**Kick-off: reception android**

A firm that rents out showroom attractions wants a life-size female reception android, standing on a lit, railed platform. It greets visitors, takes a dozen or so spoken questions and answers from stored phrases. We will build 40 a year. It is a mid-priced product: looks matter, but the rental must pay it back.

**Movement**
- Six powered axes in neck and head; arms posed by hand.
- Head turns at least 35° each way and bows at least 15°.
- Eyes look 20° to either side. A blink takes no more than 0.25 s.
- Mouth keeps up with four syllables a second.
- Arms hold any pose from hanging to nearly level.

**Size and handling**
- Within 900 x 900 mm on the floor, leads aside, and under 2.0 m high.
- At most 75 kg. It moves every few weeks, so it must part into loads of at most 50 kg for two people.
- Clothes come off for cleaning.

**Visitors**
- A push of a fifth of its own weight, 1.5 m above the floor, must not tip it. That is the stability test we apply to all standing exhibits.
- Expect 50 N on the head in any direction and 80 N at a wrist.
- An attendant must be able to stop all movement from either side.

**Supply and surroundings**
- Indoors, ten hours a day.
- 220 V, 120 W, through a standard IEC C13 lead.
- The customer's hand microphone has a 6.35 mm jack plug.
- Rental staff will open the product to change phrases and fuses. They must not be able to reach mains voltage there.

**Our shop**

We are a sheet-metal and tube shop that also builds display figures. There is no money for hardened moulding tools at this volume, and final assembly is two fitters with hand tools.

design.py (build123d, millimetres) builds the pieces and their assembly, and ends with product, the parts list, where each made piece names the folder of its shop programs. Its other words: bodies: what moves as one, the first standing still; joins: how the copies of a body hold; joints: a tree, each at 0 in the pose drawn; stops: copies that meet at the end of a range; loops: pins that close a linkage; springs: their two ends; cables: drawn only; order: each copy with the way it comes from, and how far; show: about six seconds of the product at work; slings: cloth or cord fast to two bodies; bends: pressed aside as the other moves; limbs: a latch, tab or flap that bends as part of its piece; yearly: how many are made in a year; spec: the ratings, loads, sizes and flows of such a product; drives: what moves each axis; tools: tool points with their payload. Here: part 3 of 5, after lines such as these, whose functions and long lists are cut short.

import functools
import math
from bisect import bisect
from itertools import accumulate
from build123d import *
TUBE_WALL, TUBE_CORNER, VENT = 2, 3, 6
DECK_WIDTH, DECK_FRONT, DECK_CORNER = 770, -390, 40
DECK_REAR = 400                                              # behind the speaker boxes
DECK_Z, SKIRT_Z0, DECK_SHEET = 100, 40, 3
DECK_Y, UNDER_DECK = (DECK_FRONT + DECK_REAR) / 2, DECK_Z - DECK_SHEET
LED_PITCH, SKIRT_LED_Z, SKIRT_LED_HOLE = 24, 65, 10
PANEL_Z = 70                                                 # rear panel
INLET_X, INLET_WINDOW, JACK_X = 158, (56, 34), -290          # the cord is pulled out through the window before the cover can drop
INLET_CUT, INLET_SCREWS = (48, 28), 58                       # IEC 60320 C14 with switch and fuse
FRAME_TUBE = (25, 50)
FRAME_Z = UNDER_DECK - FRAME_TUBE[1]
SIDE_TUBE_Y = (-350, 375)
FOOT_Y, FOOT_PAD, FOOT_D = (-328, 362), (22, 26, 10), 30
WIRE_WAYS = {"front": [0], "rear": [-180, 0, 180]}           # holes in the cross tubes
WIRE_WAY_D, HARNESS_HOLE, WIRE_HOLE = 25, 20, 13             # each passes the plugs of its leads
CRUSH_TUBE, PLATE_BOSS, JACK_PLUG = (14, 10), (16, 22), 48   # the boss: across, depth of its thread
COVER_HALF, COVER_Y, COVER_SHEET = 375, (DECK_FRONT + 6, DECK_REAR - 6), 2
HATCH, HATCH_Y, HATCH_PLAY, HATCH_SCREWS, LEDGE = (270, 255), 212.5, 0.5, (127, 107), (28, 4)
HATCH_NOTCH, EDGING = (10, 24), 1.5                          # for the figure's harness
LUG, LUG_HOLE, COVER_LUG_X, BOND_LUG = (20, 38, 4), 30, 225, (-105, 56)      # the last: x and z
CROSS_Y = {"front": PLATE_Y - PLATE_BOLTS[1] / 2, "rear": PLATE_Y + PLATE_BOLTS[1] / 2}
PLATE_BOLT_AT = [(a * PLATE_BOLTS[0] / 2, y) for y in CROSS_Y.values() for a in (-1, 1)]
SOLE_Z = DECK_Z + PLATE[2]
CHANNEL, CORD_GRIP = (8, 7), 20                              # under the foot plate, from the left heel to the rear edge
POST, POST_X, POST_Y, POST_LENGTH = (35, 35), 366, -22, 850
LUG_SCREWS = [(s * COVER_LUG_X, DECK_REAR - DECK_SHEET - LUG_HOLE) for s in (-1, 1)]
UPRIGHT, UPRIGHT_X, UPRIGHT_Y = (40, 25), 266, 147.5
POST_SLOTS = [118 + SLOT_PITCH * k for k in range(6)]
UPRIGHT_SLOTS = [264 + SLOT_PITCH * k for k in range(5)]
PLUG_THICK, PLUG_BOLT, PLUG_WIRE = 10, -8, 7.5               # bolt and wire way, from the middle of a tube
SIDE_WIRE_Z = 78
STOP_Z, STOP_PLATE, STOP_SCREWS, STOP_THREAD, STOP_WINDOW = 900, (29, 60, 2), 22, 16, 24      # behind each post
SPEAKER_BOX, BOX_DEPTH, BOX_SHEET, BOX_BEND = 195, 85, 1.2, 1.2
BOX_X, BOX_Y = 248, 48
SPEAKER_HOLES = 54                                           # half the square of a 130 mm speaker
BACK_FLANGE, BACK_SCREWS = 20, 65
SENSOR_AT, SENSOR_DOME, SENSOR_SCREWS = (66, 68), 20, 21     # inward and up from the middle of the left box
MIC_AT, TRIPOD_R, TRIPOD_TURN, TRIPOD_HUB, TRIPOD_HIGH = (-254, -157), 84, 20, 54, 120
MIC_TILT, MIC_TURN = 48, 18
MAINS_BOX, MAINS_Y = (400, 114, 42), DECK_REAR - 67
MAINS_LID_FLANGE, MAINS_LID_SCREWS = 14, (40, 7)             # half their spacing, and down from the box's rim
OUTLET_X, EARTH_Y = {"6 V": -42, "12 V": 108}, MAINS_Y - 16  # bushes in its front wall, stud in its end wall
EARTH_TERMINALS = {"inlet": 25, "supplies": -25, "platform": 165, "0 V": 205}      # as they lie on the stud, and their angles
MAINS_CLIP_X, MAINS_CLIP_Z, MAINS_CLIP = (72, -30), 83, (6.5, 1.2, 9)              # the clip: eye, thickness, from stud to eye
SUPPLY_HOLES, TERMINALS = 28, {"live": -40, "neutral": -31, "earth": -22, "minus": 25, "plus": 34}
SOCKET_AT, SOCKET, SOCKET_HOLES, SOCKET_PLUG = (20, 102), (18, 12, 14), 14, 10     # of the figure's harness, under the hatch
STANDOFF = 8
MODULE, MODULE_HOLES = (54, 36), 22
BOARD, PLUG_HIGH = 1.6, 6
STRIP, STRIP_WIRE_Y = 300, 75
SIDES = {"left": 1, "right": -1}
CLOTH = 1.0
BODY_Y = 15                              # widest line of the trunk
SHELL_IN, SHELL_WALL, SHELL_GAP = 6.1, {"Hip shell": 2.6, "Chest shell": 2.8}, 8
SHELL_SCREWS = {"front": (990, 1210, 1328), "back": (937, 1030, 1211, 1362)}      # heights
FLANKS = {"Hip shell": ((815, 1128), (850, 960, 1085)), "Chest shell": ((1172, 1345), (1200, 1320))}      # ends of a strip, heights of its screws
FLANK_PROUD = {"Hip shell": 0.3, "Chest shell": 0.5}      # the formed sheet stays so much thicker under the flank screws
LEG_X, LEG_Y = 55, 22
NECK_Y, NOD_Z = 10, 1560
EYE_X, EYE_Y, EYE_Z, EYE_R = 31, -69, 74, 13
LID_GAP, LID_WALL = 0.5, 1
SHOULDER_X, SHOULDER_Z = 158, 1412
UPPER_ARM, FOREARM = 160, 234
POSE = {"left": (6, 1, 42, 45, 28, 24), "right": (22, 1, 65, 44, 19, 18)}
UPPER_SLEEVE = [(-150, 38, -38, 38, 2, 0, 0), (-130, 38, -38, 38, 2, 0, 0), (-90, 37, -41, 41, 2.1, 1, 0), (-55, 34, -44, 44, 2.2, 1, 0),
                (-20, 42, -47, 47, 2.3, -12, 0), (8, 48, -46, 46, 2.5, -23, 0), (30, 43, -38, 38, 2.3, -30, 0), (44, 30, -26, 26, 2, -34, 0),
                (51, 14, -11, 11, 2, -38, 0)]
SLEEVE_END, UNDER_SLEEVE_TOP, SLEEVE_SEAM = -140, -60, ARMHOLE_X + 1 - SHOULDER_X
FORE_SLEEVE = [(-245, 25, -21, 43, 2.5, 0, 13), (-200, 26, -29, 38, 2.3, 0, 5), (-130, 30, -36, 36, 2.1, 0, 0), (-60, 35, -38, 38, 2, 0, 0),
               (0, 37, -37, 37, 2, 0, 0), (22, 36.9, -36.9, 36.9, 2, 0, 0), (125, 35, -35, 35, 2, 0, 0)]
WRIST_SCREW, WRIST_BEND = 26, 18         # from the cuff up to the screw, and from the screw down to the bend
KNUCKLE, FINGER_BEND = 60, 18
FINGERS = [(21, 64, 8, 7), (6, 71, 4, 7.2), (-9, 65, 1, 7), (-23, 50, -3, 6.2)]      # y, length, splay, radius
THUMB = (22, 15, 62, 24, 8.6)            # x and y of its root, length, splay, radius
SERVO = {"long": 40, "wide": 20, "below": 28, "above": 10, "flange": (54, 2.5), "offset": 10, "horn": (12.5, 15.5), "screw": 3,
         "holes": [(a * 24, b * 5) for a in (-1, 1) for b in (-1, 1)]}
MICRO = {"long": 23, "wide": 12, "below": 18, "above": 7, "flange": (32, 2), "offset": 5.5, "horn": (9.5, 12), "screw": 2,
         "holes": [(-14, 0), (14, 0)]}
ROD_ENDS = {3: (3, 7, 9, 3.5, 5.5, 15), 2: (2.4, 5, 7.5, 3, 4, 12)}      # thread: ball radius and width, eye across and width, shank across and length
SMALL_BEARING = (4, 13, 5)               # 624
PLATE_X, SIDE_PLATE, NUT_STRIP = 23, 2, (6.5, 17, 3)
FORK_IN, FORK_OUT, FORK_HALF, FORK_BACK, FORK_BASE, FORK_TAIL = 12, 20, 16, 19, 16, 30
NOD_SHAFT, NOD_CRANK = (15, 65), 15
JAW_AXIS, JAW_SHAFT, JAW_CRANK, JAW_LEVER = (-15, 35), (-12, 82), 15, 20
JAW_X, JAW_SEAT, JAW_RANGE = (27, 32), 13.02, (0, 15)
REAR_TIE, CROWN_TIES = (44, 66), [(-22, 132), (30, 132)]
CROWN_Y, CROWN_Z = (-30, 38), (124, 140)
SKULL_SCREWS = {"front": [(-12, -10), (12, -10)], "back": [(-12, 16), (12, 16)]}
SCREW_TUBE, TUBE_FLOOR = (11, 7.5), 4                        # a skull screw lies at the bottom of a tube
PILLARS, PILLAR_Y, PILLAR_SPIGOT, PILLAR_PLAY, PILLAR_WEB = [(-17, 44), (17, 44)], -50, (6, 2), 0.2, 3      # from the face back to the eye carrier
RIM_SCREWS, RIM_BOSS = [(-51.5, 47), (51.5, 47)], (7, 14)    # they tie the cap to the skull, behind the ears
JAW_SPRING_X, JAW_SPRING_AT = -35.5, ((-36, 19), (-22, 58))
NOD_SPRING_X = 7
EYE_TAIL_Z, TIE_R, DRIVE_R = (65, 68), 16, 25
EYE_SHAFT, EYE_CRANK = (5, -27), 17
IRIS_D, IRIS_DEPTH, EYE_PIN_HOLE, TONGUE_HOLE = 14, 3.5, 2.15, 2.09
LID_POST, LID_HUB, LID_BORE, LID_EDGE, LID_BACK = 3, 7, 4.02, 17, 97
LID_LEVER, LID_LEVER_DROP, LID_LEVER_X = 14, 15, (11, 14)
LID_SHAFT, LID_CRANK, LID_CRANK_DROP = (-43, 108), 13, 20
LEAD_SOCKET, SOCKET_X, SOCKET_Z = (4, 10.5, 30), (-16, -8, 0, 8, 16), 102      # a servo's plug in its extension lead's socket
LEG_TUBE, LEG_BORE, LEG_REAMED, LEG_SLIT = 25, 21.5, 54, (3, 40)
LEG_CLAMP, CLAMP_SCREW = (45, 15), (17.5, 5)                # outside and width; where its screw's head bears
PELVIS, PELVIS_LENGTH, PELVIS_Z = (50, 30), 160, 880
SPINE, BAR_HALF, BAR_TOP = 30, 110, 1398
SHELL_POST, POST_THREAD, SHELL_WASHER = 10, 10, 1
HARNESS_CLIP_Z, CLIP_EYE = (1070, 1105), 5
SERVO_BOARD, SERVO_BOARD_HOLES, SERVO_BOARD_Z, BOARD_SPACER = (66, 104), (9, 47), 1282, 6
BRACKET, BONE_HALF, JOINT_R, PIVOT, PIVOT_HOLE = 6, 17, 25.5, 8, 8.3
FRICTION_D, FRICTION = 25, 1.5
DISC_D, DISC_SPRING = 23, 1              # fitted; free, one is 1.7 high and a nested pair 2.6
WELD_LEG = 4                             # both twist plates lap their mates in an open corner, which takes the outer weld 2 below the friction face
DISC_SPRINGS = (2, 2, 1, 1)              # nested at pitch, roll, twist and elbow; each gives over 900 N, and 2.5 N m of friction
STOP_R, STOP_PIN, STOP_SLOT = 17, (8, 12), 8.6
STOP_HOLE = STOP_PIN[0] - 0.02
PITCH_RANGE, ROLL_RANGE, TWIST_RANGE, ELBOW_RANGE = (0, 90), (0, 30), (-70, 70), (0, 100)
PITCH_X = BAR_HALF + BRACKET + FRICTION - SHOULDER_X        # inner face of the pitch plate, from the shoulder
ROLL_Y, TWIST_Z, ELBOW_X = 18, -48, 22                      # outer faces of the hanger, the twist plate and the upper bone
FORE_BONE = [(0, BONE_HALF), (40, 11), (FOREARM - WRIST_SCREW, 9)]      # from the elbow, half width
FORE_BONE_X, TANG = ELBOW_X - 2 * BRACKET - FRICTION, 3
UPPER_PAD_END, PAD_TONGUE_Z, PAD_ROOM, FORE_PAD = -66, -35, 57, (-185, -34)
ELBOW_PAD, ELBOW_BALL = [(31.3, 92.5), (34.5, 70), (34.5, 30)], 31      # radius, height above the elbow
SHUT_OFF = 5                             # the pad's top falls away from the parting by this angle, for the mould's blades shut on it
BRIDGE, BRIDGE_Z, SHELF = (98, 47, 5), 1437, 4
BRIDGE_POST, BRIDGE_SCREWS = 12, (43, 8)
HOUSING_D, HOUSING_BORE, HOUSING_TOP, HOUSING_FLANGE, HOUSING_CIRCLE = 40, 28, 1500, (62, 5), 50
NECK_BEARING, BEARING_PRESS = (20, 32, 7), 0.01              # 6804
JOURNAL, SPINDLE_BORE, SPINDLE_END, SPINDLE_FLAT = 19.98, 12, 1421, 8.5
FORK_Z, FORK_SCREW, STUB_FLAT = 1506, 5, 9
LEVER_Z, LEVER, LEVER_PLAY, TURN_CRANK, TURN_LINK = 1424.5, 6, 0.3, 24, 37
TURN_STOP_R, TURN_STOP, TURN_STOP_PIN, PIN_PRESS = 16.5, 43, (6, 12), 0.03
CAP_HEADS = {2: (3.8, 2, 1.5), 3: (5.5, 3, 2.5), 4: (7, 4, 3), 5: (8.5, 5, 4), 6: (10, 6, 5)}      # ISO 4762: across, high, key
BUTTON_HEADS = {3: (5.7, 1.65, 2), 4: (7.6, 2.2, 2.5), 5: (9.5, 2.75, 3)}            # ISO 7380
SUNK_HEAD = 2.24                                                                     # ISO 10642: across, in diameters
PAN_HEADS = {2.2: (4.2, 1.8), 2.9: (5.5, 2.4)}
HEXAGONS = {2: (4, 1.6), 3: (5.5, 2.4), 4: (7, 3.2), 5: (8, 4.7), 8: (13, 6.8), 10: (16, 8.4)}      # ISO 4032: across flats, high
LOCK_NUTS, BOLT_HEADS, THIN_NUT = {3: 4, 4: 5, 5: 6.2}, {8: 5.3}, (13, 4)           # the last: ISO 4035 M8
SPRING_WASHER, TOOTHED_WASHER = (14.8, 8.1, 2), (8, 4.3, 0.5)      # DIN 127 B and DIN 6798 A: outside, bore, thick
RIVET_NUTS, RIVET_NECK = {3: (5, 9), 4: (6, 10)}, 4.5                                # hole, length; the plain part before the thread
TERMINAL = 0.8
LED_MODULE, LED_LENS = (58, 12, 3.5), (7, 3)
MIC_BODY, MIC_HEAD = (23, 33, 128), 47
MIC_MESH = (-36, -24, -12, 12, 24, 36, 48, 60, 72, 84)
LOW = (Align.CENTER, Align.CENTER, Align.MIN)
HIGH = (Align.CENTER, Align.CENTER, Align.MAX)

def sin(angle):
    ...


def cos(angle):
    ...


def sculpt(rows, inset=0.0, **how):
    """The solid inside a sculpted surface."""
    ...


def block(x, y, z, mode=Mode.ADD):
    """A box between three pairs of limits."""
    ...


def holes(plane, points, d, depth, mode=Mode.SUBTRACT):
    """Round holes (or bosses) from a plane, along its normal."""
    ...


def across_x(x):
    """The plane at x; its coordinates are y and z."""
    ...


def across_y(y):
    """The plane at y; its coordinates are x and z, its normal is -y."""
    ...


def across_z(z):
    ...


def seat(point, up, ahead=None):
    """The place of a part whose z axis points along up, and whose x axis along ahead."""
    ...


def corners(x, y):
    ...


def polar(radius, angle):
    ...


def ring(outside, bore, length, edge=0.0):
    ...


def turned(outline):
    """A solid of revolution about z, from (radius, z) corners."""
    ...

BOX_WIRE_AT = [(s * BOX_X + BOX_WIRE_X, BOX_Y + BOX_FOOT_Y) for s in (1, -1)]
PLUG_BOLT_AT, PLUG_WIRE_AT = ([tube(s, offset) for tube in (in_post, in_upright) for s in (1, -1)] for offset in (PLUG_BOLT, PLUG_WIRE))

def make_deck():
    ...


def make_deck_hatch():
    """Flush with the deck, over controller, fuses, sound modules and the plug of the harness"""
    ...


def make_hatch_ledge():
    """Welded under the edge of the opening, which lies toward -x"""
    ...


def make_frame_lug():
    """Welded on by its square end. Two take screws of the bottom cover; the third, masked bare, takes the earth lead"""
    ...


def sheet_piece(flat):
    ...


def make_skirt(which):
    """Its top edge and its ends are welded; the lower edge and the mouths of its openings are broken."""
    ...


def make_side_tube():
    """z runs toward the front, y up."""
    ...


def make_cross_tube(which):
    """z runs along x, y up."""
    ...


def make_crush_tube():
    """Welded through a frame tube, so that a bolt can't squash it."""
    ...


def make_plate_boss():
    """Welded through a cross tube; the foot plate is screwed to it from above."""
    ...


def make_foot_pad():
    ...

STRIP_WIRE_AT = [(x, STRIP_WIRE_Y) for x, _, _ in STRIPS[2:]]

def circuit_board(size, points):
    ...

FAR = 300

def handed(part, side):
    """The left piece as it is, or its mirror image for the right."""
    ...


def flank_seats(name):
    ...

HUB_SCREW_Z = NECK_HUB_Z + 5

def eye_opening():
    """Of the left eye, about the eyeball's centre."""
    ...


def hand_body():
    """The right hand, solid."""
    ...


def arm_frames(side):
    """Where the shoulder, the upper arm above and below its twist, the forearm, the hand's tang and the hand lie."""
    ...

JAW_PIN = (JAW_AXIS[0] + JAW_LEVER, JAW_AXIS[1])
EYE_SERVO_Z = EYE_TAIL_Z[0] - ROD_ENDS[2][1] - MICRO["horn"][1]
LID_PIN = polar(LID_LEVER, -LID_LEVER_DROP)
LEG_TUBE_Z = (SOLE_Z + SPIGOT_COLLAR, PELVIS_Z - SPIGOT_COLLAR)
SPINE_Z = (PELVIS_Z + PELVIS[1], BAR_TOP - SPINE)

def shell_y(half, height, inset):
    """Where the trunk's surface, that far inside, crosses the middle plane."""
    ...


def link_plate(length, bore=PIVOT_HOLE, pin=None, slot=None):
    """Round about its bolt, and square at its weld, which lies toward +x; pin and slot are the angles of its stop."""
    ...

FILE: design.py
def make_pitch_plate():
    """Welded to the roll plate."""
    return link_plate(ROLL_Y + FRICTION + BRACKET, pin=180)


def make_roll_plate():
    return link_plate(-PITCH_X - BRACKET, PIVOT, pin=0)


def make_hanger():
    """It stands on the twist plate, welded on both sides; turned over, it serves the other arm."""
    return link_plate(-TWIST_Z - BRACKET, slot=(270 - ROLL_RANGE[1], 270 - ROLL_RANGE[0]))


def make_twist_plate():
    return link_plate(ROLL_Y - WELD_LEG, PIVOT, slot=(180 + TWIST_RANGE[0], 180 + TWIST_RANGE[1]))


def make_twist_cheek():
    """It lies on the end of the upper bone, welded on both sides."""
    return link_plate(ELBOW_X - WELD_LEG, pin=90)


def make_upper_bone():
    return link_plate(UPPER_ARM + TWIST_Z - FRICTION - BRACKET, PIVOT, slot=(180 - ELBOW_RANGE[1], 180 - ELBOW_RANGE[0]))


def make_fore_bone():
    wrist, half = FORE_BONE[-1]
    with BuildPart() as bone:
        with BuildSketch():
            Polygon(*[(x, -y) for x, y in FORE_BONE], *FORE_BONE[::-1], align=None)
            for x, outside, d in ((0, BONE_HALF, PIVOT_HOLE), (wrist, half, 5.5)):
                with Locations((x, 0)):
                    Circle(outside)
                    Circle(d / 2, mode=Mode.SUBTRACT)
            with Locations((STOP_R, 0)):
                Circle(STOP_HOLE / 2, mode=Mode.SUBTRACT)
        extrude(amount=BRACKET)
    return bone.part


PAD_PARTING = [(1, UPPER_PAD_END), (1, -55), (-12, -20), (SLEEVE_SEAM + 2, 6), (SLEEVE_SEAM + 2, 60)]      # along the arm's widest line


@functools.cache
def upper_pad_outside():
    with BuildPart() as pad:
        add(sculpt(UPPER_SLEEVE, CLOTH + 0.05, step=6, around=28))
        with BuildSketch(Plane.XZ) as drafted:
            Polygon((60, UPPER_PAD_END + 5), (60, 60), *PAD_PARTING[::-1], align=None)
        extrude(drafted.sketch, FAR, both=True, mode=Mode.INTERSECT)
    return pad.part


def make_upper_pad(side):
    """Foam that fills the shoulder and covers its joints; its tongue is glued to the hanger."""
    room, behind = BONE_HALF + 1, ROLL_Y + FRICTION + BRACKET + 0.5
    with BuildPart() as pad:
        add(upper_pad_outside())
        holes(across_z(PAD_TONGUE_Z), [(0, 0)], PAD_ROOM, -FAR)
        block((-FAR, 0), (-PAD_ROOM / 2, PAD_ROOM / 2), (PAD_TONGUE_Z, -FAR), mode=Mode.SUBTRACT)
        block((-FAR, PIVOT), (0, behind + BOLT_HEADS[PIVOT]), (-PIVOT, PIVOT), mode=Mode.SUBTRACT)
        with BuildSketch(across_y(behind)) as swing:
            Polygon((-40, -room - 10), (DISC_D / 2, -room), (DISC_D / 2, DISC_D / 2), (-40, room + 24), align=None)
        extrude(swing.sketch, behind + DISC_D / 2 + 1, dir=(0, -1, 0), mode=Mode.SUBTRACT)
        with BuildSketch(across_y(behind)) as plates:
            Circle(room)
            Polygon((-FAR, 0), (-FAR, PAD_TONGUE_Z - 1), (room, PAD_TONGUE_Z - 1), (room, 0), align=None)
        extrude(plates.sketch, behind - ROLL_Y + BRACKET, dir=(0, -1, 0), mode=Mode.SUBTRACT)
    return handed(pad.part, side)


@functools.cache
def elbow_pad_outside():
    ridge = ELBOW_PAD[0][1]
    with BuildPart() as pad:
        with BuildSketch(Plane.XZ):
            with BuildLine():
                Polyline((0, -ELBOW_BALL), (0, ridge), *ELBOW_PAD, (ELBOW_BALL, 0))
                RadiusArc((ELBOW_BALL, 0), (0, -ELBOW_BALL), ELBOW_BALL)
            make_face()
        revolve(axis=Axis.Z)
        for s in (-1, 1):
            split(bisect_by=Plane((0, 0, ridge), z_dir=(0, s * sin(SHUT_OFF), cos(SHUT_OFF))), keep=Keep.BOTTOM)
    return pad.part


def make_elbow_pad():
    """Foam that fills the upper arm and rounds the elbow; it is pushed on from behind. The origin is the elbow."""
    with BuildPart() as pad:
        add(elbow_pad_outside())
        block((ELBOW_X - BRACKET - 0.05, ELBOW_X + 0.05), (-FAR, BONE_HALF), (0, FAR), mode=Mode.SUBTRACT)
        block((FORE_BONE_X - 1, ELBOW_X + 0.5), (-FAR, BONE_HALF + 1), (-FAR, BONE_HALF + 4), mode=Mode.SUBTRACT)
        block((-PIVOT, ELBOW_X + BOLT_HEADS[PIVOT] + 0.5), (-FAR, DISC_D / 2), (-DISC_D / 2, DISC_D / 2), mode=Mode.SUBTRACT)
        block((ELBOW_X, FAR), (-FAR, BONE_HALF + 1), (-FAR, DISC_D / 2), mode=Mode.SUBTRACT)
        block((ELBOW_X, FAR), (-FAR, -BONE_HALF), (0, FAR), mode=Mode.SUBTRACT)
    return pad.part


@functools.cache
def fore_pad_outside():
    return sculpt(FORE_SLEEVE, CLOTH + 0.05, between=FORE_PAD, step=14, around=24)


def make_fore_pad():
    with BuildPart() as pad:
        add(fore_pad_outside())
        with BuildSketch(across_x(FORE_BONE_X - 0.05)):
            Polygon(*[(s * (half + 0.05), -x) for s in (1, -1) for x, half in FORE_BONE[::s]], align=None)
        extrude(amount=BRACKET + 0.1, dir=(1, 0, 0), mode=Mode.SUBTRACT)
    return pad.part


def hand_wire_flat(side):
    """A steel comb:  a finger can be bent to a pose"""
    s, knuckle, half = -SIDES[side], WRIST_BEND + KNUCKLE, FORE_BONE[-1][1]
    x, y, length, splay, _ = THUMB
    with BuildSketch() as flat:
        SlotCenterPoint((15, 0), (0, 0), 2 * half)
        Polygon((WRIST_BEND + 10, -half * s), (knuckle - 14, -24 * s), (knuckle - 6, -25 * s), (knuckle - 6, 23 * s), (knuckle - 14, 22 * s), (WRIST_BEND + 10, half * s), align=None)
        for root, reach, spread, _ in FINGERS:
            with Locations((knuckle - 2, s * root)):
                Rectangle(12, 4)
            with Locations(Pos(knuckle + 6, s * root) * Rot(0, 0, s * spread)):
                SlotCenterPoint(((reach - 16) / 2, 0), (0, 0), 4)
            with Locations((knuckle + 5, s * root)):
                Rectangle(2, 4)
        with Locations(Pos(WRIST_BEND + x, s * y) * Rot(0, 0, s * splay)):
            SlotCenterPoint((14, 0), (-2, 0), 5)
        Circle(2.75, mode=Mode.SUBTRACT)
    return flat.sketch, TANG, [((WRIST_BEND, half), (WRIST_BEND, -half), -POSE[side][5], TANG), ((knuckle, 26), (knuckle, -26), -FINGER_BEND, TANG)]


@functools.cache
def make_hand_wire(side):
    return sheet_piece(hand_wire_flat(side))


def wire_in_hand(side):
    return (Pos(WRIST_BEND, 0, 0) * Rot(0, POSE[side][5], 0)).inverse() * Pos(0, 0, -TANG / 2)


def hand_outside(side):
    return hand_body() if side == "right" else mirror(hand_body(), Plane.XZ)


def make_hand(side):
    outside, wire = hand_outside(side), wire_in_hand(side) * make_hand_wire(side)
    with BuildPart() as hand:
        add(outside)
        add(wire, mode=Mode.SUBTRACT)
    return hand.part


# ---------------------------------------------------------------- Neck

HOUSING_SCREW_AT = [polar(HOUSING_CIRCLE / 2, 45 + 90 * k) for k in range(4)]
BRIDGE_SCREW_AT = [(x, BODY_Y - NECK_Y + y) for x, y in corners(*BRIDGE_SCREWS)]
BRIDGE_POST_HIGH = BRIDGE_Z - BRIDGE[2] - BAR_TOP

def make_neck_bridge():
    """Housing, spindle and lever are built up on it at the bench. The sector beside the spindle's hole stops the neck's turn."""
    past = TURN_STOP + math.degrees(math.asin(TURN_STOP_PIN[0] / 2 / TURN_STOP_R))
    reach = TURN_STOP_R + TURN_STOP_PIN[0] / 2 + 0.5
    with BuildPart() as bridge:
        with BuildSketch():
            RectangleRounded(*BRIDGE[:2], 3)
            Circle(12.75, mode=Mode.SUBTRACT)
            with BuildLine():
                ThreePointArc(polar(reach, -past), (reach, 0), polar(reach, past))
                Polyline(polar(reach, past), (0, 0), polar(reach, -past))
            make_face(mode=Mode.SUBTRACT)
            for points, d in ((HOUSING_SCREW_AT, 5), (BRIDGE_SCREW_AT, 5.5)):
                with Locations(*points):
                    Circle(d / 2, mode=Mode.SUBTRACT)
        extrude(amount=BRIDGE[2])
    return bridge.part


def make_bridge_post():
    """Welded across the whole width of the shoulder bar."""
    screws = [(0, s * BRIDGE_SCREWS[1]) for s in (-1, 1)]
    with BuildPart() as post:
        Box(BRIDGE_POST, SPINE, BRIDGE_POST_HIGH, align=LOW)
        holes(across_z(BRIDGE_POST_HIGH), screws, 5, -POST_THREAD)
        holes(across_z(BRIDGE_POST_HIGH), screws, 4.2, -POST_THREAD - 1.5)
    return post.part


def servo_window(size, d):
    """The cut-out for a servo whose shaft is at the origin and whose case lies toward -x, for a sketch."""
    with Locations((-size["offset"], 0)):
        RectangleRounded(size["long"] + 0.6, size["wide"] + 1, 0.5, mode=Mode.SUBTRACT)
        with Locations(*size["holes"]):
            Circle(d / 2, mode=Mode.SUBTRACT)


def make_servo_shelf():
    """The origin is the turn servo's shaft."""
    with BuildPart() as shelf:
        with BuildSketch() as plan:
            Polygon((-41, -16), (21, -16), (21, TURN_LINK + 4), (-32, TURN_LINK + 4), (-32, 22), (-41, 16), align=None)
            fillet(plan.vertices(), 3)
            servo_window(SERVO, 3)
        extrude(amount=SHELF)
    return shelf.part


HOUSING_HIGH, HOUSING_SHOULDER = HOUSING_TOP - BRIDGE_Z, 3


def make_neck_housing():
    seat_r, (flange, thick) = (NECK_BEARING[1] - BEARING_PRESS) / 2, HOUSING_FLANGE
    with BuildPart() as housing:
        add(turned([(HOUSING_BORE / 2, 0), (flange / 2, 0), (flange / 2, thick), (HOUSING_D / 2, thick), (HOUSING_D / 2, HOUSING_HIGH - 0.5), (HOUSING_D / 2 - 0.5, HOUSING_HIGH),
                    (seat_r + 0.5, HOUSING_HIGH), (seat_r, HOUSING_HIGH - 0.5), (seat_r, HOUSING_SHOULDER), (HOUSING_BORE / 2, HOUSING_SHOULDER)]))
        holes(Plane.XY, HOUSING_SCREW_AT, 5.5, thick)
        holes(Plane.XZ, [(0, HUB_SCREW_Z - BRIDGE_Z)], 3, -HOUSING_D)
    return housing.part


SPACERS = {      # outside, bore, length
    "Bearing spacer": (31.8, 28, HOUSING_HIGH - HOUSING_SHOULDER - 2 * NECK_BEARING[2]),
    "Lever spacer": (23.5, 20.25, BRIDGE_Z + HOUSING_SHOULDER - LEVER_Z - LEVER - LEVER_PLAY),
    "Long spacer": (6, 4.2, 2 * PLATE_X), "Axle spacer": (6, 4.2, 2 * (FORK_OUT + 1 - SMALL_BEARING[2])),
    "Short spacer": (6, 4.2, PLATE_X - FORK_OUT - 1), "Lid bush": (3.96, 2.2, LID_HUB), "Wrist spacer": (12, 5.3, FORE_BONE_X - TANG / 2),
    "Rod spacer": (6, 3.2, FORK_IN + SERVO["horn"][1] - PLATE_X), "Tail spacer": (6, 3.2, FORK_IN + PLATE_X - SERVO["horn"][1] - ROD_ENDS[3][1]),
}


def make_spacer(name):
    with BuildPart() as spacer:
        add(ring(*SPACERS[name]))
    return spacer.part


CIRCLIP, CIRCLIP_GROOVE = 1.2, (19, 1.3)      # DIN 471 for a shaft of 20
SPINDLE_SHOULDER, SPINDLE_FLANGE, SPINDLE_PILOT, PILOT_PLAY = 23, (28, 5), (20, FORK_BASE), 0.04
FLAT_LAND = 2.5      # above and below the flat of the fork's screw


def spindle_outline():
    """z = 0 is the face that carries the fork."""
    r, end, clip = JOURNAL / 2, SPINDLE_END - FORK_Z, LEVER_Z - FORK_Z
    (flange, thick), (pilot, high), (groove, wide) = SPINDLE_FLANGE, SPINDLE_PILOT, CIRCLIP_GROOVE
    shoulder, pilot = HOUSING_TOP - FORK_Z, pilot - PILOT_PLAY
    return [(SPINDLE_BORE / 2, end), (r - 0.5, end), (r, end + 0.5), (r, clip - wide), (groove / 2, clip - wide), (groove / 2, clip), (r, clip), (r, shoulder),
            (SPINDLE_SHOULDER / 2, shoulder), (SPINDLE_SHOULDER / 2, -thick), (flange / 2, -thick), (flange / 2, 0), (pilot / 2, 0), (pilot / 2, high - 1), (pilot / 2 - 1, high), (SPINDLE_BORE / 2, high)]


def make_spindle():
    """The finished head drops onto its stub; the fork's screw bears in the sunk flat, which clocks the head and keeps it on."""
    with BuildPart() as spindle:
        add(turned(spindle_outline()))
        block((-20, 20), (SPINDLE_FLAT, 20), (SPINDLE_END - FORK_Z, LEVER_Z + LEVER + 0.5 - FORK_Z), mode=Mode.SUBTRACT)
        block((-20, 20), (STUB_FLAT, 20), (FLAT_LAND, FORK_BASE - FLAT_LAND), mode=Mode.SUBTRACT)
    return spindle.part


def make_turn_lever():
    """A set screw on the spindle's flat takes up the play of its hole."""
    with BuildPart() as lever:
        with BuildSketch():
            Circle(15)
            SlotCenterPoint((TURN_CRANK / 2, 0), (0, 0), 16)
            with BuildSketch(mode=Mode.SUBTRACT):
                Circle((NECK_BEARING[0] + LEVER_PLAY) / 2)
                with Locations((0, SPINDLE_FLAT + LEVER_PLAY / 2)):
                    Rectangle(20, 5, align=(Align.CENTER, Align.MIN), mode=Mode.SUBTRACT)
            for x, d in ((TURN_STOP_R, TURN_STOP_PIN[0] - PIN_PRESS), (TURN_CRANK, 3)):
                with Locations((x, 0)):
                    Circle(d / 2, mode=Mode.SUBTRACT)
        extrude(amount=LEVER)
        holes(across_y(SPINDLE_FLAT), [(0, LEVER / 2)], 3, -10)
    return lever.part


# ---------------------------------------------------------------- Standard parts

def shank(d, length):
    return [(0, -length), (0.38 * d, -length), (d / 2, 0.12 * d - length), (d / 2, 0)]


def hexagon(flats, z, high, mode=Mode.ADD):
    with BuildSketch(across_z(z)) as outline:
        RegularPolygon(flats / 2, 6, major_radius=False)
    extrude(outline.sketch, high, mode=mode)


def cap_screw(d, length):
    across, high, key = CAP_HEADS[d]
    with BuildPart() as screw:
        add(turned([*shank(d, length), (across / 2, 0), (across / 2, 0.9 * high), (0.46 * across, high), (0, high)]))
        hexagon(key, 0.45 * high, high, Mode.SUBTRACT)
    return screw.part


def button_screw(d, length):
    across, high, key = BUTTON_HEADS[d]
    with BuildPart() as screw:
        add(turned([*shank(d, length), (across / 2, 0), (across / 2, 0.15 * high), (0.43 * across, 0.55 * high), (0.25 * across, high), (0, high)]))
        hexagon(key, 0.3 * high, high, Mode.SUBTRACT)
    return screw.part


def sunk_screw(d, length):
    with BuildPart() as screw:
        add(turned([*shank(d, length)[:3], (d / 2, (1 - SUNK_HEAD) * d / 2), (SUNK_HEAD * d / 2, 0), (0, 0)]))
        hexagon(0.625 * d, -0.44 * d, d, Mode.SUBTRACT)
    return screw.part


def tapping_screw(d, length):
    across, high = PAN_HEADS[d]
    with BuildPart() as screw:
        add(turned([(0, -length), (0.1 * d, -length), (d / 2, 0.8 * d - length), (d / 2, 0), (across / 2, 0), (across / 2, 0.55 * high), (0.33 * across, high), (0, high)]))
        for x, y in ((0.45 * d, 0.1 * d), (0.1 * d, 0.45 * d)):
            block((-x, x), (-y, y), (0.4 * high, high), mode=Mode.SUBTRACT)
    return screw.part


def hex_bolt(d, length):
    with BuildPart() as bolt:
        add(turned([*shank(d, length), (0, 0)]))
        hexagon(HEXAGONS[d][0], 0, BOLT_HEADS[d])
    return bolt.part


def hex_nut(d, lock=False, size=None):
    flats, high = size or HEXAGONS[d]
    with BuildPart() as nut:
        hexagon(flats, 0, high)
        if lock:
            with Locations((0, 0, high)):
                Cone(0.47 * flats, 0.4 * flats, LOCK_NUTS[d] - high, align=LOW)
        holes(Plane.XY, [(0, 0)], d, 3 * high)
    return nut.part


def clamp_collar():
    """The slit lies toward +x, the screw's head toward +y."""
    (outside, wide), (x, y) = LEG_CLAMP, CLAMP_SCREW
    with BuildPart() as collar:
        add(ring(outside, LEG_TUBE, wide, 0.5))
        block((0, outside), (-1, 1), (0, wide), mode=Mode.SUBTRACT)
        for start, d in ((-outside, 6), (0, 6.4), (y, 10.5)):
            holes(across_y(start), [(x, wide / 2)], d, -outside)
    return collar.part


def threaded_rod(d, length):
    return turned([*shank(d, length), (0, 0)])


def dowel(d, length):
    return turned([(0, 0), (0.4 * d, 0), (d / 2, 0.1 * d), (d / 2, length - 0.1 * d), (0.4 * d, length), (0, length)])


def set_screw(d, length):
    with BuildPart() as screw:
        add(threaded_rod(d, length))
        hexagon(d / 2, -0.7 * d, d, Mode.SUBTRACT)
    return screw.part


def rivet_nut(d):
    (hole, length), r = RIVET_NUTS[d], d / 2
    return turned([(r + 0.15, 0), (hole / 2, 0), (hole / 2, -length), (r, -length), (r, -RIVET_NECK), (r + 0.15, -RIVET_NECK)])


def cable_clip():
    with BuildPart() as clip:
        block((-8, 8), (-8, 8), (0, 1.5))
        block((-4.5, 4.5), (-4, 4), (0, CLIP_EYE + 4.2))
        holes(across_y(4), [(0, CLIP_EYE)], 5.2, 8)
        block((-1.8, 1.8), (-4, 4), (CLIP_EYE, CLIP_EYE + 5), mode=Mode.SUBTRACT)
    return clip.part


def p_clip():
    """The eye lies toward +y of the stud, and runs along x."""
    eye, thick, reach = MAINS_CLIP
    with BuildPart() as clip:
        block((-5, 5), (-4.5, reach), (0, 2 * thick))
        holes(across_x(-5), [(reach, eye / 2 + thick)], eye + 2 * thick, 10, Mode.ADD)
        holes(across_x(-5), [(reach, eye / 2 + thick)], eye, 10)
        holes(Plane.XY, [(0, 0)], 3.4, 2 * thick)
    return clip.part


def cord_grip():
    """It runs from the origin toward -y."""
    wide, deep = CHANNEL
    with BuildPart() as grip:
        block((-wide / 2, wide / 2), (-CORD_GRIP, 0), (0.2, deep))
        holes(across_y(0), [(0, deep / 2)], 5, CORD_GRIP)
    return grip.part


def notch_grommet():
    """Open toward -y; z = 0 is the underside of the hatch."""
    wide, long = HATCH_NOTCH
    with BuildPart() as grommet:
        for grow, low, high, mode in ((EDGING, -EDGING, 0, Mode.ADD), (0, 0, DECK_SHEET, Mode.ADD), (EDGING, DECK_SHEET, DECK_SHEET + EDGING, Mode.ADD),
                                      (-EDGING, -EDGING, DECK_SHEET + EDGING, Mode.SUBTRACT)):
            with BuildSketch(across_z(low)):
                SlotOverall(2 * (long + grow), wide + 2 * grow, rotation=90)
            extrude(amount=high - low, mode=mode)
        split(bisect_by=Plane.ZX)
    return grommet.part


def clinch_nut():
    return turned([(2.5, -0.9), (3.2, -0.9), (3.2, 0), (4.35, 0), (4.35, 2), (2.5, 2)])


def bearing_ring(size, which, flange=0):
    bore, outside, wide = size
    split_d = bore + 0.32 * (outside - bore)
    with BuildPart() as part:
        add(ring(split_d, bore, wide) if which == "inner" else ring(outside, split_d + 0.1, wide))
        if flange:
            add(Pos(0, 0, wide - 1) * ring(flange, outside - 1, 1))
    return part.part


def circlip():
    with BuildPart() as clip:
        with BuildSketch():
            with Locations((-0.7, 0)):
                Circle(11.8)
            with Locations((11.3, 3.2), (11.3, -3.2)):
                Circle(2.1)
                Circle(0.9, mode=Mode.SUBTRACT)
            Circle(CIRCLIP_GROOVE[0] / 2, mode=Mode.SUBTRACT)
            Rectangle(20, 2, align=(Align.MIN, Align.CENTER), mode=Mode.SUBTRACT)
        extrude(amount=CIRCLIP)
    return clip.part


def spline_size(size):
    """Across, foot and top of a servo's output."""
    return (6 if size is SERVO else 4.8), size["above"] - 4, size["horn"][1] - 1.5


def servo_case(size):
    """z = 0 is the underside of its lugs; the case lies toward -x of the shaft."""
    across, foot, _ = spline_size(size)
    with BuildPart() as case:
        with BuildSketch(across_z(-size["below"])), Locations((-size["offset"], 0)):
            RectangleRounded(size["long"], size["wide"], 1)
        extrude(amount=size["below"] + size["above"])
        with BuildSketch(), Locations((-size["offset"], 0)):
            RectangleRounded(size["flange"][0], size["wide"] - 1, 1)
            with Locations(*size["holes"]):
                Circle(size["screw"] / 2 + 0.15, mode=Mode.SUBTRACT)
        extrude(amount=size["flange"][1])
        holes(across_z(foot), [(0, 0)], across + 0.1, 5)
    return case.part


def servo_output(size):
    across, foot, top = spline_size(size)
    r = size["screw"] / 2
    return turned([(0, foot + 0.1), (across / 2, foot + 0.1), (across / 2, top), (r, top), (r, top - 5.5), (0, top - 5.5)])


def servo_horn(size, crank):
    (low, high), (across, _, top), d = size["horn"], spline_size(size), size["screw"]
    with BuildPart() as horn:
        with BuildSketch(across_z(low)):
            SlotCenterPoint((crank / 2, 0), (0, 0), 2.5 * d)
        extrude(amount=high - low)
        holes(across_z(high), [(0, 0)], across + 3.4, size["above"] + 0.8 - high, Mode.ADD)
        holes(across_z(top), [(0, 0)], across, -6)
        holes(across_z(high), [(0, 0)], d + 0.2, -6)
        holes(across_z(high), [(crank, 0)], d if size is SERVO else d + 0.2, -6)
    return horn.part


def rod_end(d):
    """The nylon eye of a ball link; its shank points along x."""
    ball, _, across, wide, thick, length = ROD_ENDS[d]
    with BuildPart() as eye:
        Cylinder(across / 2, wide)
        holes(across_x(across / 2 - 0.5), [(0, 0)], thick, length - across / 2 + 0.5, Mode.ADD)
        holes(across_x(length), [(0, 0)], d, across / 2 + 1 - length)
        Sphere(ball + 0.05, mode=Mode.SUBTRACT)
    return eye.part


def rod_ball(d):
    radius, wide = ROD_ENDS[d][:2]
    with BuildPart() as ball:
        Sphere(radius)
        Cylinder(0.72 * radius, wide)
        Cylinder(d / 2 + 0.05, wide + 1, mode=Mode.SUBTRACT)
    return ball.part


def lead_socket():
    wide, deep, long = LEAD_SOCKET
    with BuildPart() as socket:
        block((-wide / 2, wide / 2), (0, deep), (0, long - 5))
        block((0.7 - wide / 2, wide / 2 - 0.7), (1.2, deep - 1.2), (0, long))
    return socket.part


def iris():
    with BuildPart() as lens:
        Sphere(EYE_R)
        holes(across_y(IRIS_DEPTH - EYE_R), [(0, 0)], IRIS_D, 5, Mode.INTERSECT)
    return lens.part


def lashes(side):
    """Along the edge of the lid, as far as the eye's opening shows it; the origin is the eyeball's centre."""
    root = EYE_R + LID_GAP + LID_WALL
    with BuildPart() as strip:
        Sphere(root + 3.5, rotation=(0, 0, 90))
        with BuildSketch(Plane.YZ) as fan:
            Polygon((0, 0), polar(30, 182 - LID_EDGE), polar(30, 173 - LID_EDGE), align=None)
        extrude(fan.sketch, root, both=True, mode=Mode.INTERSECT)
        extrude(Plane.XZ * eye_opening(), 25, dir=(0, -1, 0), mode=Mode.INTERSECT)
        Sphere(root, rotation=(0, 0, 90), mode=Mode.SUBTRACT)
    return handed(strip.part, side)


def led_module():
    long, wide, thick = LED_MODULE
    with BuildPart() as module:
        block((-long / 2, long / 2), (-wide / 2, wide / 2), (-thick, 0))
        holes(Plane.XY, [(k * LED_PITCH, 0) for k in (-1, 0, 1)], *LED_LENS, Mode.ADD)
        fillet(module.edges().group_by(Axis.Z)[-1], 2)
    return module.part


def led_strip():
    with BuildPart() as strip:
        block((-STRIP / 2, STRIP / 2), (-5, 5), (-1, 0))
        with Locations((0, 0, -1)), GridLocations(25, 0, 12, 1):
            Box(5, 5, 1.5, align=HIGH)
    return strip.part


def speaker():
    with BuildPart() as driver:
        with BuildSketch():
            Circle(69)
            for angle in (45, 135):
                SlotCenterToCenter(2 * math.hypot(SPEAKER_HOLES, SPEAKER_HOLES), 14, rotation=angle)
            with Locations(*corners(SPEAKER_HOLES, SPEAKER_HOLES)):
                Circle(2.3, mode=Mode.SUBTRACT)
        extrude(amount=1.5)
        add(turned([(0, 1), (64, 1), (58, 14), (28, 34), (38, 34), (38, 54), (0, 54)]))
        add(turned([(0, 14), (16, 22), (54, 4), (60, 0), (0, 0)]), mode=Mode.SUBTRACT)
    return driver.part


def power_supply(size):
    """Its terminals face +y."""
    wide, long, high = size
    with BuildPart() as supply:
        block((-wide / 2, wide / 2), (-long / 2, long / 2), (0, high))
        block((-wide / 2 + 2, wide / 2 - 2), (long / 2 - 14, long / 2), (18, high), mode=Mode.SUBTRACT)
        holes(Plane.XY, [(0, -SUPPLY_HOLES), (0, SUPPLY_HOLES)], 3, 5)
    return supply.part


def audio_module():
    with BuildPart() as module:
        add(circuit_board(MODULE, [(-MODULE_HOLES, 0), (MODULE_HOLES, 0)]))
        block((-8, 8), (-7, 7), (BOARD, BOARD + 3))
        for y in (-15, 15):
            block((-15, 15), (y - 3, y + 3), (BOARD, BOARD + 8))
    return module.part


def mains_inlet():
    wide, high = INLET_CUT
    with BuildPart() as inlet:
        with BuildSketch():
            RectangleRounded(INLET_SCREWS + 10, high + 4, 4)
            with GridLocations(INLET_SCREWS, 0, 2, 1):
                Circle(1.7, mode=Mode.SUBTRACT)
        extrude(amount=3)
        block((0.6 - wide / 2, wide / 2 - 0.6), (0.6 - high / 2, high / 2 - 0.6), (-28, 0))
        block((-21, 3), (-9, 9), (-14, 3), mode=Mode.SUBTRACT)
        block((9, 21), (-9, 9), (3, 6))
    return inlet.part


def stop_button():
    r = STOP_THREAD / 2
    return turned([(0, -19.5), (r - 0.5, -19.5), (r - 0.5, -9), (r, -9), (r, 0), (11, 0), (11, 5), (8, 5), (8, 10), (14.5, 10), (14.5, 16), (10, 19.5), (0, 20.5)])


def motion_sensor():
    """z = 0 is the face of its flange; the lens looks toward -z."""
    with BuildPart() as sensor:
        with BuildSketch():
            SlotCenterToCenter(2 * SENSOR_SCREWS, 8)
            with GridLocations(2 * SENSOR_SCREWS, 0, 2, 1):
                Circle(1.15, mode=Mode.SUBTRACT)
        extrude(amount=6)
        Cylinder(SENSOR_DOME / 2 + 1, 16, align=LOW)
        Cylinder(SENSOR_DOME / 2, 11, align=HIGH)
        fillet(sensor.edges().group_by(Axis.Z)[0], SENSOR_DOME / 2 - 1)
    return sensor.part


def harness_socket():
    long, wide, high = SOCKET
    with BuildPart() as socket:
        Box(long, wide, high, align=LOW)
        Box(2 * SOCKET_HOLES + 8, 8, 5, align=LOW)
        block((2 - long / 2, long / 2 - 2), (2 - wide / 2, wide / 2 - 2), (high - 8, high), mode=Mode.SUBTRACT)
        holes(Plane.XY, [(-SOCKET_HOLES, 0), (SOCKET_HOLES, 0)], 3, 5)
    return socket.part


def harness_plug():
    long, wide, _ = SOCKET
    with BuildPart() as plug:
        Box(long, wide, SOCKET_PLUG, align=LOW)
        Box(long - 4, wide - 4, 7.5, align=HIGH)
    return plug.part


def jack_socket():
    return turned([(0, -26), (4.6, -26), (4.6, -9), (5, -9), (5, 0), (7, 0), (7, 2), (3.2, 2), (3.2, -20), (0, -20)])


def jack_plug():
    return turned([(0, -19), (2.4, -18), (3.2, -15), (3.2, 2), (6.5, 2), (6.5, JACK_PLUG - 14), (3.6, JACK_PLUG), (0, JACK_PLUG)])


def ring_terminal():
    with BuildPart() as terminal:
        add(ring(8, 4.3, TERMINAL))
        block((3, 14), (-2, 2), (0, TERMINAL))
        block((7, 14), (-2, 2), (0, 3.6))
    return terminal.part


def cable_bush(hole, length=5, wall=1):
    """z = 0 is the face that its flange lies on."""
    r = hole / 2
    return turned([(r - wall, -1.5), (r + wall, -1.5), (r + wall, 0), (r, 0), (r, length), (r - wall, length)])


def levelling_foot():
    with BuildPart() as foot:
        add(turned([(0, 0), (FOOT_D / 2, 0), (FOOT_D / 2, 8), (9, 14), (5, 14), (5, 55), (4, 56), (0, 56)]))
        hexagon(14, 14, 6)
    return foot.part


MIC_CLIP = Pos(0, -12, TRIPOD_HIGH + 22) * Rot(0, 0, MIC_TURN) * Rot(90 - MIC_TILT, 0, 0)
MIC_TAIL = -32


def mic_handle():
    thin, thick, long = MIC_BODY
    return turned([(0, MIC_TAIL), (thin / 2, MIC_TAIL), (thick / 2, MIC_TAIL + long), (0, MIC_TAIL + long)])


def microphone():
    centre = MIC_TAIL + MIC_BODY[2] + 17
    with BuildPart() as mic:
        add(mic_handle())
        with Locations((0, 0, centre)):
            Sphere(MIC_HEAD / 2)
            for latitude in MIC_MESH:
                with Locations((0, 0, MIC_HEAD / 2 * sin(latitude))):
                    Torus(MIC_HEAD / 2 * cos(latitude), 0.6, mode=Mode.SUBTRACT)
            Cylinder(MIC_HEAD / 2 + 0.8, 4)
        add(turned([(0, MIC_TAIL), (9.5, MIC_TAIL), (9.5, MIC_TAIL - 22), (4.5, MIC_TAIL - 36), (0, MIC_TAIL - 36)]))
    return mic.part


def tripod():
    """Three folding legs, a column and the clip."""
    slope = math.degrees(math.atan2(TRIPOD_HUB - 5, TRIPOD_R))
    with BuildPart() as stand:
        add(turned([(0, TRIPOD_HUB - 12), (12, TRIPOD_HUB - 12), (12, TRIPOD_HUB + 14), (9, TRIPOD_HUB + 18), (9, TRIPOD_HIGH - 18), (12, TRIPOD_HIGH - 16),
                    (12, TRIPOD_HIGH), (0, TRIPOD_HIGH)]))
        for k in range(3):
            leg = Rot(0, 0, TRIPOD_TURN + 120 * k) * Pos(TRIPOD_R, 0, 5) * Rot(0, slope - 90, 0)
            with Locations(leg):
                Cylinder(3, (TRIPOD_R - 6) / cos(slope), align=LOW)
                Cylinder(4.6, 13, align=LOW)
            with Locations(leg.position):
                Sphere(5)
        block((-6, 6), (-16, 4), (TRIPOD_HIGH - 2, TRIPOD_HIGH + 16))
        with Locations(MIC_CLIP):
            Cylinder(16, 40)
        add(MIC_CLIP * microphone(), mode=Mode.SUBTRACT)
        with Locations(MIC_CLIP):
            block((-7, 7), (0, 20), (-21, 21), mode=Mode.SUBTRACT)
    return stand.part


# ---------------------------------------------------------------- Springs

SPRINGS = {      # the two pins that it hooks on, their radii, outside, wire, coils, free length
    "Jaw spring": ((JAW_SPRING_X, *JAW_SPRING_AT[0]), (JAW_SPRING_X, *JAW_SPRING_AT[1]), (1.45, 1.5), 5, 0.5, 42, 30),
    "Balance spring": ((NOD_SPRING_X, FORK_TAIL, 0), (NOD_SPRING_X, *REAR_TIE), (3, 3), 8, 0.7, 40, 42),
}


def spring_ends(name):
    a, b, (first, second) = Vector(SPRINGS[name][0]), Vector(SPRINGS[name][1]), SPRINGS[name][2]
    way = (b - a).normalized()
    return a + way * first, b - way * second


def make_spring(name):
    outside, wire = SPRINGS[name][3:5]
    a, b = spring_ends(name)
    with BuildPart() as spring:
        add(ring(outside, outside - 2 * wire, (b - a).length))
    return spring.part


# ---------------------------------------------------------------- Where things lie

X, Y, Z = Vector(1, 0, 0), Vector(0, 1, 0), Vector(0, 0, 1)
BOTH = (1, -1)
FLIP = Rot(180, 0, 0)
FRAME_MID = FRAME_Z + FRAME_TUBE[1] / 2
COVER_Z = FRAME_Z - COVER_SHEET
BOARD_Z = COVER_Z + STANDOFF
BOX_Z = DECK_Z + SPEAKER_BOX / 2
BOXES = [seat((s * BOX_X, BOX_Y, BOX_Z), Y, -X) for s in BOTH]
BACK_SCREW_AT = [seat((s * BOX_X + a * SPEAKER_BOX / 2, BOX_Y + BOX_DEPTH - BACK_FLANGE / 2, BOX_Z + b * BACK_SCREWS), X * a) for s in BOTH for a in BOTH for b in BOTH]
POST_LIGHTS = [seat((s * POST_X, POST_Y - POST[1] / 2 + TUBE_WALL, DECK_Z + z), -Y, Z) for s in BOTH for z in POST_SLOTS]
UPRIGHT_LIGHTS = [seat((s * UPRIGHT_X, UPRIGHT_Y - UPRIGHT[1] / 2 + TUBE_WALL, DECK_Z + z), -Y, Z) for s in BOTH for z in UPRIGHT_SLOTS]
MAINS_FRONT, MAINS_REAR, MAINS_TOP = MAINS_Y - MAINS_BOX[1] / 2, MAINS_Y + MAINS_BOX[1] / 2, FRAME_Z + MAINS_BOX[2]
SNAP_BUSHES = [*[Pos(x, y, DECK_Z) * FLIP for x, y in PLUG_WIRE_AT], *[Pos(x, y, FRAME_Z) * FLIP for x, y in STRIP_WIRE_AT],
               *[seat((x, MAINS_FRONT, PANEL_Z), Y) for x in OUTLET_X.values()]]
HARNESS_BUSHES = [Pos(LEG_X, LEG_Y, SPINE_Z[0]) * FLIP, *[Pos(x, y, UNDER_DECK) for x, y in BOX_WIRE_AT],
                  *[seat((s * (POST_X - FRAME_TUBE[0] / 2), POST_Y + PLUG_WIRE, SIDE_WIRE_Z), X * s) for s in BOTH]]
STOP_SEATS = [seat((s * POST_X, POST_Y + POST[1] / 2, STOP_Z), Y, -X) for s in BOTH]
SPIGOTS = [Pos(s * LEG_X, LEG_Y, SOLE_Z) for s in BOTH] + [Pos(s * LEG_X, LEG_Y, PELVIS_Z) * FLIP for s in BOTH]
LEG_CLAMPS = [seat((s * LEG_X, LEG_Y, LEG_TUBE_Z[1] - LEG_CLAMP[1] - 1), Z, X * s) for s in BOTH]
MIC = Pos(*MIC_AT, DECK_Z)
NECK = Pos(0, NECK_Y, 0)
SKULL = Pos(0, NECK_Y, NOD_Z)
SKULL_SEATS = [*[Pos(x, y, CROWN_Z[1] + TUBE_FLOOR) for half in SKULL_SCREWS for x, y in SKULL_SCREWS[half]],
               *[seat((x, PILLAR_Y - TUBE_FLOOR, z), -Y) for x, z in PILLARS], *[seat((x, 0.2 + TUBE_FLOOR, z), Y) for x, z in RIM_SCREWS]]
EYES = [SKULL * Pos(s * EYE_X, EYE_Y, EYE_Z) for s in BOTH]
SERVO_BOARD_AT = seat((0, BODY_Y + SPINE / 2 + BOARD_SPACER, SERVO_BOARD_Z), Y, -X)
SHELL_POSTS = [(half, z) for half in SHELL_SCREWS for z in SHELL_SCREWS[half]]
RAILING_BOLTS = [Pos(x, y, z) * FLIP for (x, y), z in zip(PLUG_BOLT_AT, (FRAME_Z, FRAME_Z, UNDER_DECK, UNDER_DECK))]
FRAME_LUGS = [*[seat((x, DECK_REAR - DECK_SHEET, FRAME_Z), Z, -X) for x, _ in LUG_SCREWS], Pos(BOND_LUG[0], CROSS_Y["rear"] + FRAME_TUBE[0] / 2, BOND_LUG[1])]
INLET = seat((INLET_X, MAINS_REAR, PANEL_Z), Y, X)
MAINS_CLIPS = [seat((x, MAINS_REAR - BOX_SHEET, MAINS_CLIP_Z), -Y, -X) for x in MAINS_CLIP_X]
MAINS_LID_SEATS = [seat((x, MAINS_Y + y, MAINS_TOP - MAINS_LID_SCREWS[1]), X * x) for x, y in corners(MAINS_BOX[0] / 2 + BOX_SHEET, MAINS_LID_SCREWS[0])]
EARTH_STUD, BOND = seat((MAINS_BOX[0] / 2 - BOX_SHEET, EARTH_Y, PANEL_Z), -X, Y), FRAME_LUGS[-1] * Pos(0, LUG_HOLE, LUG[2])
EARTH_STACK = list(accumulate([TOOTHED_WASHER[2], TERMINAL + HEXAGONS[4][1], TERMINAL, TERMINAL, TERMINAL]))      # the inlet's terminal under a nut of its own, the others, the lock nut
EARTH_SEATS = {**{name: EARTH_STUD * Pos(0, 0, z) * Rot(0, 0, -angle) for (name, angle), z in zip(EARTH_TERMINALS.items(), EARTH_STACK)},
               "lug": BOND * Pos(0, 0, TOOTHED_WASHER[2])}


def supply_seat(supply):
    """On the floor of the mains box, its mains terminals at the rear."""
    return seat((*supply[0], FRAME_Z + BOX_SHEET), Z, -Y)


def on_panel(x, inside=False):
    """On the rear skirt."""
    return seat((x, DECK_REAR - inside * DECK_SHEET, PANEL_Z), -Y if inside else Y, X)


def shell_seat(half, z, y):
    return seat((0, y, z), -Y if half == "front" else Y)


SHELL_SEATS = [shell_seat(half, z, shell_y(half, z, SHELL_IN - 0.2)) for half, z in SHELL_POSTS]
FLANK_SEATS = [plane.offset(FLANK_PROUD[name]).location for name in FLANKS for plane in flank_seats(name)]


def post_seat(k):
    half, z = SHELL_POSTS[k]
    return shell_seat(half, z, BODY_Y + SPINE / 2 * (-1 if half == "front" else 1))


def in_head(x, yz, up, ahead=None):
    return SKULL * seat((x, *yz), up, ahead)


# Servos: place, size, crank and its angle
SERVOS = {
    "turn": (NECK * Pos(0, -TURN_LINK, BAR_TOP + SHELF), SERVO, TURN_CRANK, 0),
    "nod": (in_head(-PLATE_X, NOD_SHAFT, X, -Z), SERVO, NOD_CRANK, 90),
    "jaw": (in_head(PLATE_X - SERVO["flange"][1], JAW_SHAFT, X, -Z), SERVO, JAW_CRANK, 90),
    "eye": (SKULL * Pos(*EYE_SHAFT, EYE_SERVO_Z), MICRO, EYE_CRANK, -90),
    "left lid": (in_head(PLATE_X, LID_SHAFT, -X, -Z), MICRO, LID_CRANK, 90 - LID_CRANK_DROP),
    "right lid": (in_head(-PLATE_X, LID_SHAFT, X, -Z), MICRO, LID_CRANK, LID_CRANK_DROP - 90),
}


def horn_seat(name):
    place, _, _, angle = SERVOS[name]
    return place * Rot(0, 0, angle)


def lug_seats(name, z):
    place, size = SERVOS[name][:2]
    return [place * Pos(x - size["offset"], y, z) for x, y in size["holes"]]


def crank_pin(name):
    """The middle of the ball on a servo's horn."""
    _, size, crank, _ = SERVOS[name]
    return (horn_seat(name) * Pos(crank, 0, size["horn"][1] + ROD_ENDS[size["screw"]][1] / 2)).position


def head_point(*xyz):
    return (SKULL * Pos(*xyz)).position


TAIL_BALL_Z = EYE_TAIL_Z[0] - ROD_ENDS[2][1] / 2
# Rods: thread, the ball that drives, the ball that is driven, the way that both pins point
RODS = {
    "turn": (3, crank_pin("turn"), Vector(TURN_CRANK, NECK_Y, crank_pin("turn").Z), Z),
    "nod": (3, crank_pin("nod"), head_point(crank_pin("nod").X, FORK_TAIL, 0), X),
    "jaw": (3, crank_pin("jaw"), head_point(crank_pin("jaw").X, *JAW_PIN), X),
    "eye": (2, crank_pin("eye"), head_point(-EYE_X, EYE_Y + DRIVE_R, TAIL_BALL_Z), Z),
    "tie": (2, head_point(-EYE_X, EYE_Y + TIE_R, TAIL_BALL_Z), head_point(EYE_X, EYE_Y + TIE_R, TAIL_BALL_Z), Z),
    **{f"{side} lid": (2, crank_pin(f"{side} lid"), head_point(crank_pin(f"{side} lid").X, EYE_Y + LID_PIN[0], EYE_Z + LID_PIN[1]), X * s) for side, s in SIDES.items()},
}
BIG_RODS, SMALL_RODS = list(RODS)[:3], list(RODS)[3:]

def rod_eyes(names):
    return [seat(p, up, q - p) for _, a, b, up in map(RODS.get, names) for p, q in ((a, b), (b, a))]


def rod_length(name):
    d, a, b, _ = RODS[name]
    return round((b - a).length - ROD_ENDS[d][2] - 4)


def rod_seat(name):
    _, a, b, _ = RODS[name]
    way = (a - b).normalized()
    return seat((a + b) / 2 + way * rod_length(name) / 2, way)


def on_ball(name, end, out):
    """On the pin through a rod's ball, that far from the ball's face and pointing away from it."""
    d, *balls, up = RODS[name]
    way = up * math.copysign(1, out)
    return seat(balls[end] + way * (ROD_ENDS[d][1] / 2 + abs(out)), way)


ON, UNDER = 1e-9, -1e-9                  # right on a ball's face
MICRO_HORN, TAIL_THICK = MICRO["horn"][1] - MICRO["horn"][0], EYE_TAIL_Z[1] - EYE_TAIL_Z[0]
LID_RODS = ("left lid", "right lid")
# Screw and nut of each small ball
SMALL_PINS = [("eye", 0, -MICRO_HORN, ON), ("eye", 1, UNDER, TAIL_THICK), ("tie", 0, UNDER, TAIL_THICK), ("tie", 1, UNDER, TAIL_THICK),
              *[(name, end, thick, UNDER) for name in LID_RODS for end, thick in ((0, MICRO_HORN), (1, LID_LEVER_X[1] - LID_LEVER_X[0]))]]
PLATE_OUT = PLATE_X + SIDE_PLATE
SHORT_SPACER = SPACERS["Short spacer"][2]
JAW_NUT_X = JAW_X[1] + SHORT_SPACER
TIES = [(0, 0), REAR_TIE, *CROWN_TIES]
TIE_ROD, JAW_ROD = 62, 80
ARM_JOINTS = ("pitch", "roll", "twist", "elbow")


def friction_seats(side):
    """The four joints of an arm: on the face of the link that is nearer to the body, z toward the next link."""
    s, (shoulder, upper, twisted, *_) = SIDES[side], arm_frames(side)
    return [seat((s * (BAR_HALF + BRACKET), BODY_Y, SHOULDER_Z), X * s), shoulder * seat((0, ROLL_Y + FRICTION, 0), -Y),
            upper * seat((0, 0, TWIST_Z), -Z), twisted * seat((ELBOW_X - BRACKET, 0, -UPPER_ARM), -X)]


def stop_pin_seats(side):
    s, (shoulder, _, twisted, fore, *_) = SIDES[side], arm_frames(side)
    return [shoulder * seat((s * (PITCH_X + BRACKET), -STOP_R, 0), X * -s), shoulder * seat((-s * STOP_R, ROLL_Y + FRICTION + BRACKET, 0), -Y),
            twisted * Pos(0, -STOP_R, TWIST_Z - FRICTION - BRACKET), fore * seat((FORE_BONE_X, 0, -STOP_R), X)]


FRICTION_SEATS = [place for side in SIDES for place in friction_seats(side)]
SPRING_STACKS = {name: [(k, n) for k in range(len(FRICTION_SEATS)) for n in range(DISC_SPRINGS[k % 4]) if ARM_JOINTS[k % 4] in joints]      # joint, place in the stack
                 for name, joints in (("Disc spring", ("pitch", "roll", "elbow")), ("Twist disc spring", ("twist",)))}
SPRING_SEATS = {name: [FRICTION_SEATS[k] * Pos(0, 0, FRICTION + BRACKET + n * DISC_SPRING) for k, n in stack] for name, stack in SPRING_STACKS.items()}
NUT_SEATS = [p * Pos(0, 0, FRICTION + BRACKET + DISC_SPRINGS[k % 4] * DISC_SPRING) for k, p in enumerate(FRICTION_SEATS)]
ARMS = {side: dict(zip(("shoulder", "upper", "twisted", "fore", "tang", "hand"), arm_frames(side))) for side in SIDES}
LEFT, RIGHT = ARMS["left"], ARMS["right"]
SLEEVES = [LEFT["upper"], RIGHT["upper"] * Rot(0, 0, 180)]


def copies(piece, places):
    return [place * piece for place in places]


if __name__ == "__main__":
    assembly = Compound(children=[
        # Platform
        Pos(0, 0, UNDER_DECK) * make_deck(),  # Deck-1
        seat((0, DECK_FRONT, SKIRT_Z0), Y, -X) * make_skirt("front"),  # Front skirt-1
        seat((0, DECK_REAR, SKIRT_Z0), -Y, X) * make_skirt("rear"),  # Rear skirt-1
        *copies(make_side_tube(), [seat((s * POST_X, SIDE_TUBE_Y[1], FRAME_MID), -Y, X) for s in BOTH]),  # Side tube
        seat((0, CROSS_Y["front"], FRAME_MID), X, Y) * make_cross_tube("front"),  # Front cross tube-1
        seat((0, CROSS_Y["rear"], FRAME_MID), X, Y) * make_cross_tube("rear"),  # Rear cross tube-1
        *copies(make_foot_pad(), [Pos(s * POST_X, y, FRAME_Z - FOOT_PAD[2]) for s in BOTH for y in FOOT_Y]),  # Foot pad
        *copies(levelling_foot(), [Pos(s * POST_X, y, 0) for s in BOTH for y in FOOT_Y]),  # Levelling foot
        *copies(hex_nut(10, size=(16, 5)), [Pos(s * POST_X, y, FRAME_Z - FOOT_PAD[2]) * FLIP for s in BOTH for y in FOOT_Y]),  # Foot nut
        *copies(make_crush_tube(), [Pos(x, y, FRAME_Z) for x, y in PLUG_BOLT_AT[:2]]),  # Crush tube
        *copies(make_plate_boss(), [Pos(x, y, FRAME_Z) for x, y in PLATE_BOLT_AT]),  # Plate boss
        *copies(make_hatch_ledge(), [seat((s * HATCH[0] / 2, HATCH_Y, UNDER_DECK - LEDGE[1]), Z, X * s) for s in BOTH]),  # Hatch ledge
        *copies(make_frame_lug(), FRAME_LUGS),  # Frame lug
        Pos(0, HATCH_Y, UNDER_DECK) * make_deck_hatch(),  # Deck hatch-1
        Pos(LEG_X, HATCH_Y - HATCH[1] / 2 + HATCH_PLAY, UNDER_DECK) * notch_grommet(),  # Hatch grommet-1
        *copies(sunk_screw(4, 8), [Pos(x, HATCH_Y + y, DECK_Z) for x, y in corners(*HATCH_SCREWS)]),  # Hatch screw
        *copies(cable_bush(WIRE_WAY_D, FRAME_TUBE[0] + 1, 2), [seat((x, CROSS_Y[way] - FRAME_TUBE[0] / 2, FRAME_MID), Y) for way in WIRE_WAYS for x in WIRE_WAYS[way]]),  # Cable bush
        *copies(cable_bush(WIRE_HOLE), SNAP_BUSHES),  # Snap bush
        *copies(cable_bush(HARNESS_HOLE), HARNESS_BUSHES),  # Harness bush
